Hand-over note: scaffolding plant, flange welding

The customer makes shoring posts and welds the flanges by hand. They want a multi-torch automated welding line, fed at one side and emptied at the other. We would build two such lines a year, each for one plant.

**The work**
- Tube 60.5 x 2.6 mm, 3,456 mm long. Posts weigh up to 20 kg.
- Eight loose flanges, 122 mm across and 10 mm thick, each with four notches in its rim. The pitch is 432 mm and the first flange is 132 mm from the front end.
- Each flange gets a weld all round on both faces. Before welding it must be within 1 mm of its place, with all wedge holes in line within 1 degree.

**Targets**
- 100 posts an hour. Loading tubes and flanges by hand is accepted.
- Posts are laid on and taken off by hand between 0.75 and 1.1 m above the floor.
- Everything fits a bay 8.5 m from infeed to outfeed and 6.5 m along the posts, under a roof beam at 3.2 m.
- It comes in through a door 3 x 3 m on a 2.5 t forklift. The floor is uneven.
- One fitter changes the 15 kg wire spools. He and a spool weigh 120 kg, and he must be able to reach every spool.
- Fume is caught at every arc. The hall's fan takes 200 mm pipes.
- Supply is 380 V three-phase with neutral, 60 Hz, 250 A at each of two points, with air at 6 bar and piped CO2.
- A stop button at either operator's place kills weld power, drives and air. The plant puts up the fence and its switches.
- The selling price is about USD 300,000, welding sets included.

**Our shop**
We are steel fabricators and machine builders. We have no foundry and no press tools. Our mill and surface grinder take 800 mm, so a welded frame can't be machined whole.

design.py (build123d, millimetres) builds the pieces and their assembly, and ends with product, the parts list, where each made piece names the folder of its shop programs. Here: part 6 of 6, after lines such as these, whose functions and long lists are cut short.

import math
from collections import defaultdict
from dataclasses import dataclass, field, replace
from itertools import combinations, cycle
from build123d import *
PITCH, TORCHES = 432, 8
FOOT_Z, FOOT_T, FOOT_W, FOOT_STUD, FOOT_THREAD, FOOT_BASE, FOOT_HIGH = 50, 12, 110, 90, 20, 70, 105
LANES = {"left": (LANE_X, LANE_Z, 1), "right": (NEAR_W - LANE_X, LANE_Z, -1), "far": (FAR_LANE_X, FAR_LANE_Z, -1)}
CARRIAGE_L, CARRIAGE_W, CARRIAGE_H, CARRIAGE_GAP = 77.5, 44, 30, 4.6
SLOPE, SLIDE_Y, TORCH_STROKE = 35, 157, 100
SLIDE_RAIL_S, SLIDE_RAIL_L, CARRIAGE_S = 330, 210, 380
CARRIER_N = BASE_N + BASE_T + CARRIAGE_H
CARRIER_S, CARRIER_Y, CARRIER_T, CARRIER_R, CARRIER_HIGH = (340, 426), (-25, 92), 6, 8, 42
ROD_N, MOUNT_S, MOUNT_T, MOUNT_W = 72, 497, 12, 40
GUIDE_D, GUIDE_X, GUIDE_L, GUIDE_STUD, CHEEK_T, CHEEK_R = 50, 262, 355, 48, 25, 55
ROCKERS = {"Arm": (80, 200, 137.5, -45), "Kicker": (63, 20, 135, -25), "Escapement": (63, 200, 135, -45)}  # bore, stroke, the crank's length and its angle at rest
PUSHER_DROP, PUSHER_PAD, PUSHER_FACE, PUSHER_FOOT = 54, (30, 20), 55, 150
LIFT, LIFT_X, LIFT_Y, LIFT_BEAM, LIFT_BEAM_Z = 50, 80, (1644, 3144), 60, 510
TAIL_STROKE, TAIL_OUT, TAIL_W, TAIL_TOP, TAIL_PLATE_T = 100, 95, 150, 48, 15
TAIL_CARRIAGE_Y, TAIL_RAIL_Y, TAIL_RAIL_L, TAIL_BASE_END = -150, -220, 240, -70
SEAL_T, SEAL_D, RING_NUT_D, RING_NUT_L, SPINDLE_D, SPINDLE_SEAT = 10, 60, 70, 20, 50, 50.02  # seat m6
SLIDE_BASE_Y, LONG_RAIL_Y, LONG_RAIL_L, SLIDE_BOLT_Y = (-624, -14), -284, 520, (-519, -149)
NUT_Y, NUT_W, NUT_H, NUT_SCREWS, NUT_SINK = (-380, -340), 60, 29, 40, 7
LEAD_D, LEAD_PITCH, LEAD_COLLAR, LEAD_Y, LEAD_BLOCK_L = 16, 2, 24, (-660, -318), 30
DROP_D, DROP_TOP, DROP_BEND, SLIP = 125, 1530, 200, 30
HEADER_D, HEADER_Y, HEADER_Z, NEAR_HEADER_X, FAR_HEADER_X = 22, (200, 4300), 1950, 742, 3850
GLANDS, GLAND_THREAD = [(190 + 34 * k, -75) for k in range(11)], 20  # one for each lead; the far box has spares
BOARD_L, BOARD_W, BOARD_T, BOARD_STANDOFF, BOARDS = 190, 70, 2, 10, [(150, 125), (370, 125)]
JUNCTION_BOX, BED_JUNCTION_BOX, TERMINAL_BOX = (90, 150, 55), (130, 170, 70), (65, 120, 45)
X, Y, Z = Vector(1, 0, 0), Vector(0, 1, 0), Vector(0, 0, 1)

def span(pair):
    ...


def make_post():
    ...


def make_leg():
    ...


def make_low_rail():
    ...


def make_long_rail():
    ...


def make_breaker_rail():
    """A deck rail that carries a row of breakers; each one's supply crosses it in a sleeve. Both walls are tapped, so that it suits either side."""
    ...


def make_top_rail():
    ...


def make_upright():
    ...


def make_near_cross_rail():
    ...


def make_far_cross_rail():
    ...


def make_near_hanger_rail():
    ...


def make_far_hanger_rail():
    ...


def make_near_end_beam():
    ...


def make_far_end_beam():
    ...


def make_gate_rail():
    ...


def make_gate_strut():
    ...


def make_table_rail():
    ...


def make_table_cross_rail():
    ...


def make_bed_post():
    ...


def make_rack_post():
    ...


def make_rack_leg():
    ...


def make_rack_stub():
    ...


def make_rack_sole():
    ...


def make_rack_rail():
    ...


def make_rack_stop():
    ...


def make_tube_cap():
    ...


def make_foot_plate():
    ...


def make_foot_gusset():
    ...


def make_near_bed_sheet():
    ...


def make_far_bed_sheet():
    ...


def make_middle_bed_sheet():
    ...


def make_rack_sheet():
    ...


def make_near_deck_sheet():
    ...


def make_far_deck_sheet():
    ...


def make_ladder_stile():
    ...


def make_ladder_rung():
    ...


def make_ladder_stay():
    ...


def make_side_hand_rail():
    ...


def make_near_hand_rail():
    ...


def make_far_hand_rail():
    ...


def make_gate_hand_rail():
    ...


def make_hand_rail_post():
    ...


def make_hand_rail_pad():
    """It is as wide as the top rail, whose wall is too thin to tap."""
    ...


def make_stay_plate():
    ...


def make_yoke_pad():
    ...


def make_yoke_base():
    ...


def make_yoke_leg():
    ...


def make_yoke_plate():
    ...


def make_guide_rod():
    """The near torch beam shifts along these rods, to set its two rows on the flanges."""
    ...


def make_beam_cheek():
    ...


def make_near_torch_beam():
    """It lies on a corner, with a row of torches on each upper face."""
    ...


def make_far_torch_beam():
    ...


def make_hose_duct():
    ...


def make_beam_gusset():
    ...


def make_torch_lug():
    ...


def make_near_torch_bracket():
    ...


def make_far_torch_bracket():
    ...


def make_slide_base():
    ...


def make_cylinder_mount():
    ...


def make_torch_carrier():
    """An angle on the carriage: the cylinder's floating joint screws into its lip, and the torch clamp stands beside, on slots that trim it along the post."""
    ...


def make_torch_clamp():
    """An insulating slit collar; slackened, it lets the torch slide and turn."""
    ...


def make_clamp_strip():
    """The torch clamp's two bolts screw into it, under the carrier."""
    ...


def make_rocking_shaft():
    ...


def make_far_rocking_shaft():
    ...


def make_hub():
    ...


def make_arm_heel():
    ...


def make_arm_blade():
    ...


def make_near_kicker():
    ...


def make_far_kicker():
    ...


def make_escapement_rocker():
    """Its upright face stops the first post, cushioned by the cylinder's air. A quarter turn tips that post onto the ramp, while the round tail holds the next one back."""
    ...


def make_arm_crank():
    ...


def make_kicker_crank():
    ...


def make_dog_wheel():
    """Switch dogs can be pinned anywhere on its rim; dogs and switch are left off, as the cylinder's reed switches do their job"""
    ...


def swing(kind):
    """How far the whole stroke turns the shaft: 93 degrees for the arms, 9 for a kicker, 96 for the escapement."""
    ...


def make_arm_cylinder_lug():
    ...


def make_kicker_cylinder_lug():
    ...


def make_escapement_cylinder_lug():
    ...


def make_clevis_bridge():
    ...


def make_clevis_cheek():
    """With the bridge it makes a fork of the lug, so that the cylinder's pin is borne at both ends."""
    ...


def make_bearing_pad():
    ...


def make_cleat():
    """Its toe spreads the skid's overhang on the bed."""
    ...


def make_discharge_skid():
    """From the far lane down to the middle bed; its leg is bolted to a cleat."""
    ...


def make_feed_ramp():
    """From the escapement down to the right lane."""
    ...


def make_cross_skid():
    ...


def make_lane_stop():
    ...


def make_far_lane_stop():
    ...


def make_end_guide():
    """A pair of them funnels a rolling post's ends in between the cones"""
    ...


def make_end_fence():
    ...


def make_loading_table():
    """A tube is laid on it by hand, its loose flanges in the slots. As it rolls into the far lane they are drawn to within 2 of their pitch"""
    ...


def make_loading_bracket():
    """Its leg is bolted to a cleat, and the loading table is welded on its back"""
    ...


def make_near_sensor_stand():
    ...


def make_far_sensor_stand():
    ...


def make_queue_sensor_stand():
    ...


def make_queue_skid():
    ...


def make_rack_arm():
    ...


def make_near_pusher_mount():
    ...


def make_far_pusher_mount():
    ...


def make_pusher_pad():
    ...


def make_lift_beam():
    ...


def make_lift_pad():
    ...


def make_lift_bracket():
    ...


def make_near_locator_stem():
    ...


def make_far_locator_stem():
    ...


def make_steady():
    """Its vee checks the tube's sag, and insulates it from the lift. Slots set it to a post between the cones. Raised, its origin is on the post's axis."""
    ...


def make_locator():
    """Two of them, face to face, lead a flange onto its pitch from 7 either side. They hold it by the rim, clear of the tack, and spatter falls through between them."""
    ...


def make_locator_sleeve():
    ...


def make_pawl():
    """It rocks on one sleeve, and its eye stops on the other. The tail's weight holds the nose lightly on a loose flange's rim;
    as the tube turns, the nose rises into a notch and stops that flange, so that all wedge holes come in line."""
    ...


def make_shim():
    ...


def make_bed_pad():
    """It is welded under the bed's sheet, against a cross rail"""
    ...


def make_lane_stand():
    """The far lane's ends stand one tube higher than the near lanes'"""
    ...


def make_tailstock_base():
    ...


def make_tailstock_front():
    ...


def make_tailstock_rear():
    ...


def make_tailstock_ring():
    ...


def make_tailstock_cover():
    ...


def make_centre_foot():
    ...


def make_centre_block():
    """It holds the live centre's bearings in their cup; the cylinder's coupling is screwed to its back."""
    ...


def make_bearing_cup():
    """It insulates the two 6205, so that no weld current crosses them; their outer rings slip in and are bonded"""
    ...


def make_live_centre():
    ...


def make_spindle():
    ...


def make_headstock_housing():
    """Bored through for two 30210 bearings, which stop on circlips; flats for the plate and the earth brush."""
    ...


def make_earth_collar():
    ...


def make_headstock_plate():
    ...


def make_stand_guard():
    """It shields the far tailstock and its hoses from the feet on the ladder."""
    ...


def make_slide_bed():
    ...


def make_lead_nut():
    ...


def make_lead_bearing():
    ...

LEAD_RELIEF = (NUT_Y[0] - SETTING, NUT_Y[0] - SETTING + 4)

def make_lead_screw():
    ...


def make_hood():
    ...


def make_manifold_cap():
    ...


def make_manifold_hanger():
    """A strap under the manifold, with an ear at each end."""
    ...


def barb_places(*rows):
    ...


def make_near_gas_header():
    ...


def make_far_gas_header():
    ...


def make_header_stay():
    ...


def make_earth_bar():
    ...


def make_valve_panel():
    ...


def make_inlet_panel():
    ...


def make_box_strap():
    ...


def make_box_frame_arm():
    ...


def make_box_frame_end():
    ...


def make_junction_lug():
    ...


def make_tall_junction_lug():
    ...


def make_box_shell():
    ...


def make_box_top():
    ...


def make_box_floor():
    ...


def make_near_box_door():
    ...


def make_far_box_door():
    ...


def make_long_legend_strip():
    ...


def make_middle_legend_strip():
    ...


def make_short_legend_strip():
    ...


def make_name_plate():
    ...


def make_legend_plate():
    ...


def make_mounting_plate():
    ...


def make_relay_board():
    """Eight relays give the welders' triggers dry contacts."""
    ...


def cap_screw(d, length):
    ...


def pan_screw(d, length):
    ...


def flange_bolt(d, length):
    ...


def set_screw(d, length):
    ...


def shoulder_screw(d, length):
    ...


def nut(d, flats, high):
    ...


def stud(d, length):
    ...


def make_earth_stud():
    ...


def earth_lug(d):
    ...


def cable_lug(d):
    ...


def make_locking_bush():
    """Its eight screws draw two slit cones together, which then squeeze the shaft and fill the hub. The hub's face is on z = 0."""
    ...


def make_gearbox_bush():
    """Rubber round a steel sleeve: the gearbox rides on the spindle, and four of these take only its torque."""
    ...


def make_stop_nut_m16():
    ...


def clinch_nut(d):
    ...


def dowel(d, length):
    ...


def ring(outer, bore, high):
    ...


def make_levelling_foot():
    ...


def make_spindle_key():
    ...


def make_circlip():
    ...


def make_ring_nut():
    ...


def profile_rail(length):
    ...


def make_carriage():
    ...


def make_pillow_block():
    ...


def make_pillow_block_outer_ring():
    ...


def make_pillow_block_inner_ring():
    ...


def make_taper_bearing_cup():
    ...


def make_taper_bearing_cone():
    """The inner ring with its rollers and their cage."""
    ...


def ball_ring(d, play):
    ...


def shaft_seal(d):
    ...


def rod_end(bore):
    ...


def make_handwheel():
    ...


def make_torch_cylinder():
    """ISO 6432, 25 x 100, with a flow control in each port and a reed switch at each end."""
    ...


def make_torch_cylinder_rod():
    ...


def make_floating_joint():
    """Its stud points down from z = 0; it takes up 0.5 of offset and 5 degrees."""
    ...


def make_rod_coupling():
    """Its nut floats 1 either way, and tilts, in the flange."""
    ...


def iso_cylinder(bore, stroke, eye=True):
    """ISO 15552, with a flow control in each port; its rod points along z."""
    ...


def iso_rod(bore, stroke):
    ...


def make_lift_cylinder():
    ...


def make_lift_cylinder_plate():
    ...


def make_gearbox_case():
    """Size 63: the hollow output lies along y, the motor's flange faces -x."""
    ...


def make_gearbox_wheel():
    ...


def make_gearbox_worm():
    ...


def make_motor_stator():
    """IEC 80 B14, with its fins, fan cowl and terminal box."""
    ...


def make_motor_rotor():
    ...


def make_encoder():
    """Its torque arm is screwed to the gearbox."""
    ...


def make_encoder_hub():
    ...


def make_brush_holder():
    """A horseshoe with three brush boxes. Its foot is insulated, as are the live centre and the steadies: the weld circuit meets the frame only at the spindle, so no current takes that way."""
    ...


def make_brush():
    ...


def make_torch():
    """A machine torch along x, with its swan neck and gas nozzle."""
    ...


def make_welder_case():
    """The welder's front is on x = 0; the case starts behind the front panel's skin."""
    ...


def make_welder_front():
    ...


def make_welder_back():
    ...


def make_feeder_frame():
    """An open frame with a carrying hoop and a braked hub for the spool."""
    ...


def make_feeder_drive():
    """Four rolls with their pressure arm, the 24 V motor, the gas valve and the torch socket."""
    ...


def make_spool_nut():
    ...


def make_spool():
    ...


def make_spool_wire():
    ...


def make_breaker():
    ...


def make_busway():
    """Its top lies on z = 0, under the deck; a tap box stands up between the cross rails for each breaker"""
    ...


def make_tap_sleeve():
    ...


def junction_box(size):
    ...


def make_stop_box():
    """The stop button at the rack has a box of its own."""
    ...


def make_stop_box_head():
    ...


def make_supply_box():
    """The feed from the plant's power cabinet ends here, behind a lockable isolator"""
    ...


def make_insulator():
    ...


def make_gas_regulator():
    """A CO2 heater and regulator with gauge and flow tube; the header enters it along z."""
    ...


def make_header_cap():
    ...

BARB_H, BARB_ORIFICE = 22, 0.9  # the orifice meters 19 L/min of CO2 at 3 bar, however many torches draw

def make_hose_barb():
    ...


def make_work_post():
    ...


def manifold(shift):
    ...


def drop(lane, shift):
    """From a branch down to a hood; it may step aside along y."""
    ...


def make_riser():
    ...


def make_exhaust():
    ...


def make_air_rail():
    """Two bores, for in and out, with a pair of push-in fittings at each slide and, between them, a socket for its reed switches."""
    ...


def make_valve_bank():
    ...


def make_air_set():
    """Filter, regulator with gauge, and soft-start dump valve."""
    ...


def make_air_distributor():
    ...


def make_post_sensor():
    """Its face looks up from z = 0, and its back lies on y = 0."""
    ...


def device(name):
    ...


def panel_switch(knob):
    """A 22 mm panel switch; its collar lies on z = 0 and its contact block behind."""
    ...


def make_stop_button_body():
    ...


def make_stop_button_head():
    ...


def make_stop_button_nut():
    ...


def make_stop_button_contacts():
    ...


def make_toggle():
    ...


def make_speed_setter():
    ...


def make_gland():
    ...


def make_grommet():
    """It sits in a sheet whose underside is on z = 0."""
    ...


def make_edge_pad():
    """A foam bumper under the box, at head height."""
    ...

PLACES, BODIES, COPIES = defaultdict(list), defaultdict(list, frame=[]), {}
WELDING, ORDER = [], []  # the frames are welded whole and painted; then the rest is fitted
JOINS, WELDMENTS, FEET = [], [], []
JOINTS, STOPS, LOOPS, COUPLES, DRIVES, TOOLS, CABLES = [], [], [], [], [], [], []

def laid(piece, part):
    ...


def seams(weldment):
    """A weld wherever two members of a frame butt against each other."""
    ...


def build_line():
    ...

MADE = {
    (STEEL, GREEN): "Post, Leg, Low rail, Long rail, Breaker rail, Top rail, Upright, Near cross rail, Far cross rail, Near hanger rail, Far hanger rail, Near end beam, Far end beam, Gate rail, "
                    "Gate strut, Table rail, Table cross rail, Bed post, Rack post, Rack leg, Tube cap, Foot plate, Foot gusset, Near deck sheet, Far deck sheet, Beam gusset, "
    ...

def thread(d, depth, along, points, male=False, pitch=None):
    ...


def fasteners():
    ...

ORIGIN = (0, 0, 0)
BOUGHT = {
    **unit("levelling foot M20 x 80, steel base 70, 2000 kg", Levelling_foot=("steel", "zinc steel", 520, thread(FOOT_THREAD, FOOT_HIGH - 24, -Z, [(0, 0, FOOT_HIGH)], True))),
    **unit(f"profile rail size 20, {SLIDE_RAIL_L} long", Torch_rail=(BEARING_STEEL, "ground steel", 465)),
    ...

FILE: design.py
THREADS = {
    "Foot plate": [thread(FOOT_THREAD, FOOT_T, Z, [(0, FOOT_STUD, 0)])],
    "Pusher pad": [thread(10, PUSHER_PAD[1], Z, [ORIGIN], pitch=1.25)],
    "Guide rod": [thread(20, GUIDE_STUD - 6, Z, [(0, 0, -GUIDE_STUD)], True)],
    "Torch carrier": [thread(10, CARRIER_T, -X, [(CARRIER_S[1], 0, ROD_N - CARRIER_N)], pitch=1.25)],
    "Lead nut": [thread(LEAD_D, span(NUT_Y), Y, [(0, -span(NUT_Y) / 2, CARRIAGE_H / 2)])],
    "Lead screw": [thread(LEAD_D, LEAD_Y[1] - LEAD_RELIEF[1], Z, [(0, 0, LEAD_RELIEF[1])], True)],
}


def pieces():
    made = {name: {"folder": name.lower().replace(" ", "_"), "material": material, "finish": finish} for (material, finish), names in MADE.items() for name in names.split(", ")}
    for name, threads in THREADS.items():
        made[name]["threads"] = sum(threads, [])
    return {**made, **BOUGHT, **dict(fasteners())}


def all_lanes(axis, value):
    return {f"{lane} {axis}": value for lane in LANES}


def all_torches(value):
    return {f"{lane} torch {k + 1}": value for lane in LANES for k in range(TORCHES)}


if __name__ == "__main__":
    build_line()
    assembly = Compound(children=[
        *laid("Post", make_post()),  # Post
        *laid("Leg", make_leg()),  # Leg
        *laid("Low rail", make_low_rail()),  # Low rail
        *laid("Long rail", make_long_rail()),  # Long rail
        *laid("Breaker rail", make_breaker_rail()),  # Breaker rail
        *laid("Top rail", make_top_rail()),  # Top rail
        *laid("Upright", make_upright()),  # Upright
        *laid("Near cross rail", make_near_cross_rail()),  # Near cross rail
        *laid("Far cross rail", make_far_cross_rail()),  # Far cross rail
        *laid("Near hanger rail", make_near_hanger_rail()),  # Near hanger rail
        *laid("Far hanger rail", make_far_hanger_rail()),  # Far hanger rail
        *laid("Near end beam", make_near_end_beam()),  # Near end beam
        *laid("Far end beam", make_far_end_beam()),  # Far end beam
        *laid("Gate rail", make_gate_rail()),  # Gate rail
        *laid("Gate strut", make_gate_strut()),  # Gate strut
        *laid("Table rail", make_table_rail()),  # Table rail
        *laid("Table cross rail", make_table_cross_rail()),  # Table cross rail
        *laid("Bed post", make_bed_post()),  # Bed post
        *laid("Rack post", make_rack_post()),  # Rack post
        *laid("Rack leg", make_rack_leg()),  # Rack leg
        *laid("Tube cap", make_tube_cap()),  # Tube cap
        *laid("Foot plate", make_foot_plate()),  # Foot plate
        *laid("Foot gusset", make_foot_gusset()),  # Foot gusset
        *laid("Near deck sheet", make_near_deck_sheet()),  # Near deck sheet
        *laid("Far deck sheet", make_far_deck_sheet()),  # Far deck sheet
        *laid("Beam gusset", make_beam_gusset()),  # Beam gusset
        *laid("Box strap", make_box_strap()),  # Box strap
        *laid("Header stay", make_header_stay()),  # Header stay
        *laid("Junction lug", make_junction_lug()),  # Junction lug
        *laid("Tall junction lug", make_tall_junction_lug()),  # Tall junction lug
        *laid("Arm cylinder lug", make_arm_cylinder_lug()),  # Arm cylinder lug
        *laid("Kicker cylinder lug", make_kicker_cylinder_lug()),  # Kicker cylinder lug
        *laid("Escapement cylinder lug", make_escapement_cylinder_lug()),  # Escapement cylinder lug
        *laid("Clevis bridge", make_clevis_bridge()),  # Clevis bridge
        *laid("Clevis cheek", make_clevis_cheek()),  # Clevis cheek
        *laid("Lift bracket", make_lift_bracket()),  # Lift bracket
        *laid("Bed pad", make_bed_pad()),  # Bed pad
        *laid("Hand rail pad", make_hand_rail_pad()),  # Hand rail pad
        *laid("Near bed sheet", make_near_bed_sheet()),  # Near bed sheet
        *laid("Far bed sheet", make_far_bed_sheet()),  # Far bed sheet
        *laid("Middle bed sheet", make_middle_bed_sheet()),  # Middle bed sheet
        *laid("Rack sheet", make_rack_sheet()),  # Rack sheet
        *laid("Near gas header", make_near_gas_header()),  # Near gas header
        *laid("Far gas header", make_far_gas_header()),  # Far gas header
        *laid("Rack stub", make_rack_stub()),  # Rack stub
        *laid("Rack sole", make_rack_sole()),  # Rack sole
        *laid("Rack rail", make_rack_rail()),  # Rack rail
        *laid("Rack stop", make_rack_stop()),  # Rack stop
        *laid("Lane stop", make_lane_stop()),  # Lane stop
        *laid("Far lane stop", make_far_lane_stop()),  # Far lane stop
        *laid("End guide", make_end_guide()),  # End guide
        *laid("End fence", make_end_fence()),  # End fence
        *laid("Loading table", make_loading_table()),  # Loading table
        *laid("Loading bracket", make_loading_bracket()),  # Loading bracket
        *laid("Near sensor stand", make_near_sensor_stand()),  # Near sensor stand
        *laid("Far sensor stand", make_far_sensor_stand()),  # Far sensor stand
        *laid("Queue sensor stand", make_queue_sensor_stand()),  # Queue sensor stand
        *laid("Near pusher mount", make_near_pusher_mount()),  # Near pusher mount
        *laid("Far pusher mount", make_far_pusher_mount()),  # Far pusher mount
        *laid("Ladder stile", make_ladder_stile()),  # Ladder stile
        *laid("Ladder rung", make_ladder_rung()),  # Ladder rung
        *laid("Ladder stay", make_ladder_stay()),  # Ladder stay
        *laid("Stay plate", make_stay_plate()),  # Stay plate
        *laid("Side hand rail", make_side_hand_rail()),  # Side hand rail
        *laid("Near hand rail", make_near_hand_rail()),  # Near hand rail
        *laid("Far hand rail", make_far_hand_rail()),  # Far hand rail
        *laid("Gate hand rail", make_gate_hand_rail()),  # Gate hand rail
        *laid("Hand rail post", make_hand_rail_post()),  # Hand rail post
        *laid("Yoke pad", make_yoke_pad()),  # Yoke pad
        *laid("Yoke base", make_yoke_base()),  # Yoke base
        *laid("Yoke leg", make_yoke_leg()),  # Yoke leg
        *laid("Yoke plate", make_yoke_plate()),  # Yoke plate
        *laid("Beam cheek", make_beam_cheek()),  # Beam cheek
        *laid("Near torch beam", make_near_torch_beam()),  # Near torch beam
        *laid("Far torch beam", make_far_torch_beam()),  # Far torch beam
        *laid("Hose duct", make_hose_duct()),  # Hose duct
        *laid("Torch lug", make_torch_lug()),  # Torch lug
        *laid("Hub", make_hub()),  # Hub
        *laid("Arm heel", make_arm_heel()),  # Arm heel
        *laid("Near kicker", make_near_kicker()),  # Near kicker
        *laid("Far kicker", make_far_kicker()),  # Far kicker
        *laid("Escapement rocker", make_escapement_rocker()),  # Escapement rocker
        *laid("Arm crank", make_arm_crank()),  # Arm crank
        *laid("Kicker crank", make_kicker_crank()),  # Kicker crank
        *laid("Dog wheel", make_dog_wheel()),  # Dog wheel
        *laid("Bearing pad", make_bearing_pad()),  # Bearing pad
        *laid("Cleat", make_cleat()),  # Cleat
        *laid("Cross skid", make_cross_skid()),  # Cross skid
        *laid("Queue skid", make_queue_skid()),  # Queue skid
        *laid("Lift beam", make_lift_beam()),  # Lift beam
        *laid("Lift pad", make_lift_pad()),  # Lift pad
        *laid("Near locator stem", make_near_locator_stem()),  # Near locator stem
        *laid("Far locator stem", make_far_locator_stem()),  # Far locator stem
        *laid("Headstock housing", make_headstock_housing()),  # Headstock housing
        *laid("Headstock plate", make_headstock_plate()),  # Headstock plate
        *laid("Lane stand", make_lane_stand()),  # Lane stand
        *laid("Shim", make_shim()),  # Shim
        *laid("Stand guard", make_stand_guard()),  # Stand guard
        *laid("Slide bed", make_slide_bed()),  # Slide bed
        *laid("Valve panel", make_valve_panel()),  # Valve panel
        *laid("Inlet panel", make_inlet_panel()),  # Inlet panel
        *laid("Box frame arm", make_box_frame_arm()),  # Box frame arm
        *laid("Box frame end", make_box_frame_end()),  # Box frame end
        *laid("Arm blade", make_arm_blade()),  # Arm blade
        *laid("Discharge skid", make_discharge_skid()),  # Discharge skid
        *laid("Feed ramp", make_feed_ramp()),  # Feed ramp
        *laid("Rack arm", make_rack_arm()),  # Rack arm
        *laid("Slide base", make_slide_base()),  # Slide base
        *laid("Cylinder mount", make_cylinder_mount()),  # Cylinder mount
        *laid("Torch carrier", make_torch_carrier()),  # Torch carrier
        *laid("Clamp strip", make_clamp_strip()),  # Clamp strip
        *laid("Tailstock base", make_tailstock_base()),  # Tailstock base
        *laid("Tailstock front", make_tailstock_front()),  # Tailstock front
        *laid("Tailstock rear", make_tailstock_rear()),  # Tailstock rear
        *laid("Tailstock ring", make_tailstock_ring()),  # Tailstock ring
        *laid("Tailstock cover", make_tailstock_cover()),  # Tailstock cover
        *laid("Centre foot", make_centre_foot()),  # Centre foot
        *laid("Centre block", make_centre_block()),  # Centre block
        *laid("Box shell", make_box_shell()),  # Box shell
        *laid("Box top", make_box_top()),  # Box top
        *laid("Box floor", make_box_floor()),  # Box floor
        *laid("Near box door", make_near_box_door()),  # Near box door
        *laid("Far box door", make_far_box_door()),  # Far box door
        *laid("Rocking shaft", make_rocking_shaft()),  # Rocking shaft
        *laid("Far rocking shaft", make_far_rocking_shaft()),  # Far rocking shaft
        *laid("Pusher pad", make_pusher_pad()),  # Pusher pad
        *laid("Guide rod", make_guide_rod()),  # Guide rod
        *laid("Lead screw", make_lead_screw()),  # Lead screw
        *laid("Spindle", make_spindle()),  # Spindle
        *laid("Live centre", make_live_centre()),  # Live centre
        *laid("Locator", make_locator()),  # Locator
        *laid("Locator sleeve", make_locator_sleeve()),  # Locator sleeve
        *laid("Pawl", make_pawl()),  # Pawl
        *laid("Steady", make_steady()),  # Steady
        *laid("Bearing cup", make_bearing_cup()),  # Bearing cup
        *laid("Manifold hanger", make_manifold_hanger()),  # Manifold hanger
        *laid("Near torch bracket", make_near_torch_bracket()),  # Near torch bracket
        *laid("Far torch bracket", make_far_torch_bracket()),  # Far torch bracket
        *laid("Mounting plate", make_mounting_plate()),  # Mounting plate
        *laid("Long legend strip", make_long_legend_strip()),  # Long legend strip
        *laid("Middle legend strip", make_middle_legend_strip()),  # Middle legend strip
        *laid("Short legend strip", make_short_legend_strip()),  # Short legend strip
        *laid("Legend plate", make_legend_plate()),  # Legend plate

        *laid("Name plate", make_name_plate()),  # Name plate
        *laid("Hood", make_hood()),  # Hood
        *laid("Manifold cap", make_manifold_cap()),  # Manifold cap
        *laid("Lead nut", make_lead_nut()),  # Lead nut
        *laid("Lead bearing", make_lead_bearing()),  # Lead bearing
        *laid("Earth collar", make_earth_collar()),  # Earth collar
        *laid("Earth bar", make_earth_bar()),  # Earth bar
        *laid("Torch clamp", make_torch_clamp()),  # Torch clamp
        *laid("Relay board", make_relay_board()),  # Relay board
        *laid("Levelling foot", make_levelling_foot()),  # Levelling foot
        *laid("Torch rail", profile_rail(SLIDE_RAIL_L)),  # Torch rail
        *laid("Tailstock rail", profile_rail(TAIL_RAIL_L)),  # Tailstock rail
        *laid("Length rail", profile_rail(LONG_RAIL_L)),  # Length rail
        *laid("Carriage", make_carriage()),  # Carriage
        *laid("Pillow block", make_pillow_block()),  # Pillow block
        *laid("Pillow block outer ring", make_pillow_block_outer_ring()),  # Pillow block outer ring
        *laid("Pillow block inner ring", make_pillow_block_inner_ring()),  # Pillow block inner ring
        *laid("Taper bearing cup", make_taper_bearing_cup()),  # Taper bearing cup
        *laid("Taper bearing cone", make_taper_bearing_cone()),  # Taper bearing cone
        *laid("Centre bearing outer ring", ball_ring(52, 0.05)),  # Centre bearing outer ring
        *laid("Centre bearing inner ring", ball_ring(25, 0)),  # Centre bearing inner ring
        *laid("Circlip", make_circlip()),  # Circlip
        *laid("Front seal", shaft_seal(SEAL_D)),  # Front seal
        *laid("Rear seal", shaft_seal(RING_NUT_D)),  # Rear seal
        *laid("Ring nut", make_ring_nut()),  # Ring nut
        *laid("Spindle key", make_spindle_key()),  # Spindle key
        *laid("Handwheel", make_handwheel()),  # Handwheel
        *laid("Kicker rod end", rod_end(63)),  # Kicker rod end
        *laid("Arm rod end", rod_end(80)),  # Arm rod end
        *laid("Torch cylinder", make_torch_cylinder()),  # Torch cylinder
        *laid("Torch cylinder rod", make_torch_cylinder_rod()),  # Torch cylinder rod
        *laid("Tailstock cylinder", iso_cylinder(63, TAIL_STROKE, eye=False)),  # Tailstock cylinder
        *laid("Tailstock cylinder rod", iso_rod(63, TAIL_STROKE)),  # Tailstock cylinder rod
        *laid("Kicker cylinder", iso_cylinder(*ROCKERS["Kicker"][:2])),  # Kicker cylinder
        *laid("Kicker cylinder rod", iso_rod(*ROCKERS["Kicker"][:2])),  # Kicker cylinder rod
        *laid("Escapement cylinder", iso_cylinder(*ROCKERS["Escapement"][:2])),  # Escapement cylinder
        *laid("Escapement cylinder rod", iso_rod(*ROCKERS["Escapement"][:2])),  # Escapement cylinder rod
        *laid("Arm cylinder", iso_cylinder(*ROCKERS["Arm"][:2])),  # Arm cylinder
        *laid("Arm cylinder rod", iso_rod(*ROCKERS["Arm"][:2])),  # Arm cylinder rod
        *laid("Nose nut", nut(22, 27, 10)),  # Nose nut
        *laid("Floating joint", make_floating_joint()),  # Floating joint
        *laid("Rod coupling", make_rod_coupling()),  # Rod coupling
        *laid("Locking bush", make_locking_bush()),  # Locking bush
        *laid("Gearbox bush", make_gearbox_bush()),  # Gearbox bush
        *laid("Return lug", cable_lug(8)),  # Return lug
        *laid("Earth lead lug", cable_lug(12)),  # Earth lead lug
        *laid("Earth stud", make_earth_stud()),  # Earth stud
        *laid("Post sensor", make_post_sensor()),  # Post sensor
        *laid("Earth lug", earth_lug(5)),  # Earth lug
        *laid("Large earth lug", earth_lug(10)),  # Large earth lug
        *laid("Weld stud", stud(10, 16)),  # Weld stud
        *laid("Lift cylinder", make_lift_cylinder()),  # Lift cylinder
        *laid("Lift cylinder plate", make_lift_cylinder_plate()),  # Lift cylinder plate
        *laid("Gearbox case", make_gearbox_case()),  # Gearbox case
        *laid("Gearbox wheel", make_gearbox_wheel()),  # Gearbox wheel
        *laid("Gearbox worm", make_gearbox_worm()),  # Gearbox worm
        *laid("Motor stator", make_motor_stator()),  # Motor stator
        *laid("Motor rotor", make_motor_rotor()),  # Motor rotor
        *laid("Encoder", make_encoder()),  # Encoder
        *laid("Encoder hub", make_encoder_hub()),  # Encoder hub
        *laid("Brush holder", make_brush_holder()),  # Brush holder
        *laid("Brush", make_brush()),  # Brush
        *laid("Torch", make_torch()),  # Torch
        *laid("Welder case", make_welder_case()),  # Welder case
        *laid("Welder front", make_welder_front()),  # Welder front
        *laid("Welder back", make_welder_back()),  # Welder back
        *laid("Feeder frame", make_feeder_frame()),  # Feeder frame
        *laid("Feeder drive", make_feeder_drive()),  # Feeder drive
        *laid("Spool nut", make_spool_nut()),  # Spool nut
        *laid("Spool", make_spool()),  # Spool
        *laid("Spool wire", make_spool_wire()),  # Spool wire
        *laid("Breaker", make_breaker()),  # Breaker
        *laid("Supply box", make_supply_box()),  # Supply box
        *laid("Busway", make_busway()),  # Busway
        *laid("Tap sleeve", make_tap_sleeve()),  # Tap sleeve
        *laid("Junction box", junction_box(JUNCTION_BOX)),  # Junction box
        *laid("Terminal box", junction_box(TERMINAL_BOX)),  # Terminal box
        *laid("Stop box", make_stop_box()),  # Stop box
        *laid("Stop box head", make_stop_box_head()),  # Stop box head
        *laid("Bed junction box", junction_box(BED_JUNCTION_BOX)),  # Bed junction box
        *laid("Insulator", make_insulator()),  # Insulator
        *laid("Gas regulator", make_gas_regulator()),  # Gas regulator
        *laid("Header cap", make_header_cap()),  # Header cap
        *laid("Hose barb", make_hose_barb()),  # Hose barb
        *laid("Left manifold", manifold(0)),  # Left manifold
        *laid("Offset manifold", manifold(DROP_BEND)),  # Offset manifold
        *laid("Riser", make_riser()),  # Riser
        *laid("Exhaust", make_exhaust()),  # Exhaust
        *laid("Left drop", drop("left", 0)),  # Left drop
        *laid("Right drop", drop("right", DROP_BEND)),  # Right drop
        *laid("Far drop", drop("far", 0)),  # Far drop
        *laid("Air rail", make_air_rail()),  # Air rail
        *laid("Valve bank", make_valve_bank()),  # Valve bank
        *laid("Air set", make_air_set()),  # Air set
        *laid("Air distributor", make_air_distributor()),  # Air distributor
        *laid("Inverter", device("Inverter")),  # Inverter
        *laid("Power supply", device("Power supply")),  # Power supply
        *laid("Stop relay", device("Stop relay")),  # Stop relay
        *laid("Contactor", device("Contactor")),  # Contactor
        *laid("PLC", device("PLC")),  # PLC
        *laid("Terminal strip", device("Terminal strip")),  # Terminal strip
        *laid("Board spacer", ring(6, 3.2, BOARD_STANDOFF)),  # Board spacer
        *laid("Selector", panel_switch(knob=True)),  # Selector
        *laid("Push button", panel_switch(knob=False)),  # Push button
        *laid("Stop button body", make_stop_button_body()),  # Stop button body
        *laid("Stop button head", make_stop_button_head()),  # Stop button head
        *laid("Stop button nut", make_stop_button_nut()),  # Stop button nut
        *laid("Stop button contacts", make_stop_button_contacts()),  # Stop button contacts
        *laid("Panel nut M22", nut(22, 27, 6)),  # Panel nut M22
        *laid("Toggle", make_toggle()),  # Toggle
        *laid("Toggle nut", nut(12, 14, 2.5)),  # Toggle nut
        *laid("Speed setter", make_speed_setter()),  # Speed setter
        *laid("Gland", make_gland()),  # Gland
        *laid("Gland nut", nut(GLAND_THREAD, 26, 6)),  # Gland nut
        *laid("Grommet", make_grommet()),  # Grommet
        *laid("Edge pad", make_edge_pad()),  # Edge pad
        *laid("Work post", make_work_post()),  # Work post
        *laid("Cap screw M5x12", cap_screw(5, 12)),  # Cap screw M5x12
        *laid("Cap screw M5x16", cap_screw(5, 16)),  # Cap screw M5x16
        *laid("Cap screw M5x50", cap_screw(5, 50)),  # Cap screw M5x50
        *laid("Cap screw M6x10", cap_screw(6, 10)),  # Cap screw M6x10
        *laid("Cap screw M6x12", cap_screw(6, 12)),  # Cap screw M6x12
        *laid("Cap screw M6x16", cap_screw(6, 16)),  # Cap screw M6x16
        *laid("Cap screw M6x20", cap_screw(6, 20)),  # Cap screw M6x20
        *laid("Cap screw M6x25", cap_screw(6, 25)),  # Cap screw M6x25
        *laid("Cap screw M6x30", cap_screw(6, 30)),  # Cap screw M6x30
        *laid("Cap screw M6x40", cap_screw(6, 40)),  # Cap screw M6x40
        *laid("Cap screw M8x20", cap_screw(8, 20)),  # Cap screw M8x20
        *laid("Cap screw M8x25", cap_screw(8, 25)),  # Cap screw M8x25
        *laid("Cap screw M8x30", cap_screw(8, 30)),  # Cap screw M8x30
        *laid("Cap screw M8x70", cap_screw(8, 70)),  # Cap screw M8x70
        *laid("Cap screw M10x25", cap_screw(10, 25)),  # Cap screw M10x25
        *laid("Clinch nut M4", clinch_nut(4)),  # Clinch nut M4
        *laid("Clinch nut M5", clinch_nut(5)),  # Clinch nut M5
        *laid("Dowel 5x32", dowel(5, 32)),  # Dowel 5x32
        *laid("Flange bolt M6x20", flange_bolt(6, 20)),  # Flange bolt M6x20
        *laid("Flange bolt M6x30", flange_bolt(6, 30)),  # Flange bolt M6x30
        *laid("Flange bolt M6x60", flange_bolt(6, 60)),  # Flange bolt M6x60
        *laid("Flange bolt M8x16", flange_bolt(8, 16)),  # Flange bolt M8x16
        *laid("Flange bolt M8x20", flange_bolt(8, 20)),  # Flange bolt M8x20
        *laid("Flange bolt M8x25", flange_bolt(8, 25)),  # Flange bolt M8x25
        *laid("Flange bolt M8x30", flange_bolt(8, 30)),  # Flange bolt M8x30
        *laid("Flange bolt M10x20", flange_bolt(10, 20)),  # Flange bolt M10x20
        *laid("Flange bolt M10x25", flange_bolt(10, 25)),  # Flange bolt M10x25
        *laid("Flange bolt M10x35", flange_bolt(10, 35)),  # Flange bolt M10x35
        *laid("Flange bolt M12x25", flange_bolt(12, 25)),  # Flange bolt M12x25
        *laid("Flange bolt M12x35", flange_bolt(12, 35)),  # Flange bolt M12x35
        *laid("Flange bolt M14x35", flange_bolt(14, 35)),  # Flange bolt M14x35
        *laid("Nut M5", nut(5, 8, 4.7)),  # Nut M5
        *laid("Nut M6", nut(6, 10, 5.2)),  # Nut M6
        *laid("Nut M8", nut(8, 13, 6.8)),  # Nut M8
        *laid("Nut M10", nut(10, 16, 8.4)),  # Nut M10
        *laid("Nut M12", nut(12, 18, 10.8)),  # Nut M12
        *laid("Nut M20", nut(20, 30, 18)),  # Nut M20
        *laid("Pan screw M3x16", pan_screw(3, 16)),  # Pan screw M3x16
        *laid("Pan screw M4x8", pan_screw(4, 8)),  # Pan screw M4x8
        *laid("Pan screw M4x10", pan_screw(4, 10)),  # Pan screw M4x10
        *laid("Pan screw M5x10", pan_screw(5, 10)),  # Pan screw M5x10
        *laid("Set screw M8x8", set_screw(8, 8)),  # Set screw M8x8
        *laid("Set screw M10x30", set_screw(10, 30)),  # Set screw M10x30
        *laid("Shoulder screw 16x25", shoulder_screw(16, 25)),  # Shoulder screw 16x25
        *laid("Shoulder screw 16x70", shoulder_screw(16, 70)),  # Shoulder screw 16x70
        *laid("Shoulder screw 20x30", shoulder_screw(20, 30)),  # Shoulder screw 20x30
        *laid("Stop nut M16", make_stop_nut_m16()),  # Stop nut M16
        *laid("Tapping screw 4.2x13", pan_screw(4.2, 13)),  # Tapping screw 4.2x13
        *laid("Thin nut M10x1.25", nut(10, 16, 5)),  # Thin nut M10x1.25
        *laid("Thin nut M16x1.5", nut(16, 24, 8)),  # Thin nut M16x1.5
        *laid("Thin nut M20x1.5", nut(20, 30, 10)),  # Thin nut M20x1.5
        *laid("Washer M20", ring(37, 21, 3)),  # Washer M20
    ])
    product = {
        "name": "Multi-torch welding line for scaffold posts",
        "yearly": 2,
        "pieces": pieces(),
        "bodies": dict(BODIES),
        "joins": JOINS + [seam for weldment in WELDMENTS for seam in seams(weldment)],
        "joints": JOINTS,
        "stops": STOPS,
        "loops": LOOPS,
        "couples": COUPLES,
        "drives": DRIVES,
        "tools": TOOLS,
        # 380 V three-phase, 250 A a station, from the plant's cabinet to each supply box. A row of welders draws 109 A: a 125 A breaker, a feed of 4 x 35 mm2 in free air
        # and a 160 A busway, whose eight taps go to breakers of 20 A, one a welder.
        # Protective earth runs from each supply box to a stud on its frame, and from each control box's terminal strip to a stud in its floor and one in its door.
        # Weld current, 150 A a torch at 21 V and 1200 A a lane for 12 s in 30 (760 A rms; 22 A/cm2 on the brushes; a lane's own earth lead of 240 mm2 and earth bar of 450 mm2):
        # welder, feeder, torch cable, torch, post, spindle, earth brushes, earth lead, earth bar, return lead.
        # Each feeder's 24 V motor and gas valve hang on its own driver board, fed by its welder through the control lead.
        # 220 V, 16 A, from the supply box to each control box: contactor, then one inverter of 4.2 A for each 2.6 A spindle motor, through the motor lead.
        # 24 V, 10 A, from each box's power supply: PLC, encoders (counter inputs, encoder lead), relay boards (one output and one dry contact a welder, a trigger trunk a lane)
        # and, through a bus lead each, the valve banks and the bed's box. These work the valves and dump valves, and read every cylinder's reed switches and the post sensors.
        # No kicker or arm moves until its lane's torches, lift, tailstock and pusher report back, and the next lane's sensor reports it empty.
        # Any stop button opens both stop relays, through the link cable; they drop the contactors, the inverters' safe torque off, the dump valves, the triggers
        # and, through the release lead, the feed breakers, so that welders and feeders are dead.
        # The spindles have no brake: their worms lock themselves. Without air, check valves keep the tailstocks shut, and the torches, arms and escapement where they are.
        # The line has no guards of its own: the plant fences it, and the fence's switches and the rack's stop button go in series with the control boxes' stop buttons, at the far station's front junction box.
        "cables": CABLES,
        "order": WELDING + ORDER,
        # The near lanes weld all round.
        "show": [
            {"move": {**all_lanes("lift", LIFT), **all_torches(TORCH_STROKE)}, "seconds": 1},
            {"move": {"left spindle": 125, "right spindle": 125, "far lift": 0}, "seconds": 0.7, "steady": True},
            {"move": {**all_lanes("spindle", 375), "far spindle": 180, "far centre": -180}, "seconds": 1.4, "steady": True},
            {"move": {**all_torches(0), **all_lanes("lift", 0), **all_lanes("tailstock", -TAIL_OUT)}, "seconds": 0.9},
            {"move": all_lanes("pusher", TORCH_STROKE), "seconds": 0.5},
            {"move": {**all_lanes("pusher", 0), "arms": swing("Arm"), "right kicker": swing("Kicker"), "escapement": swing("Escapement")}, "seconds": 1.3},
            {"move": {"arms": 0, "right kicker": 0, "escapement": 0, **all_lanes("tailstock", 0)}, "seconds": 1.2},
        ],
        "stands": False,
        "mounted": FEET,
        "spec": {
            "grams": 6000000,
            "volts": 380,
            "flows": [{"of": "CO2", "bar": 3, "in": [NEAR_HEADER_X, HEADER_Y[0] + 5, HEADER_Z], "out": [NEAR_HEADER_X, barb_places("left")[0], HEADER_Z + HEADER_D / 2 + BARB_H - 2], "bore": BARB_ORIFICE}],
        },
    }
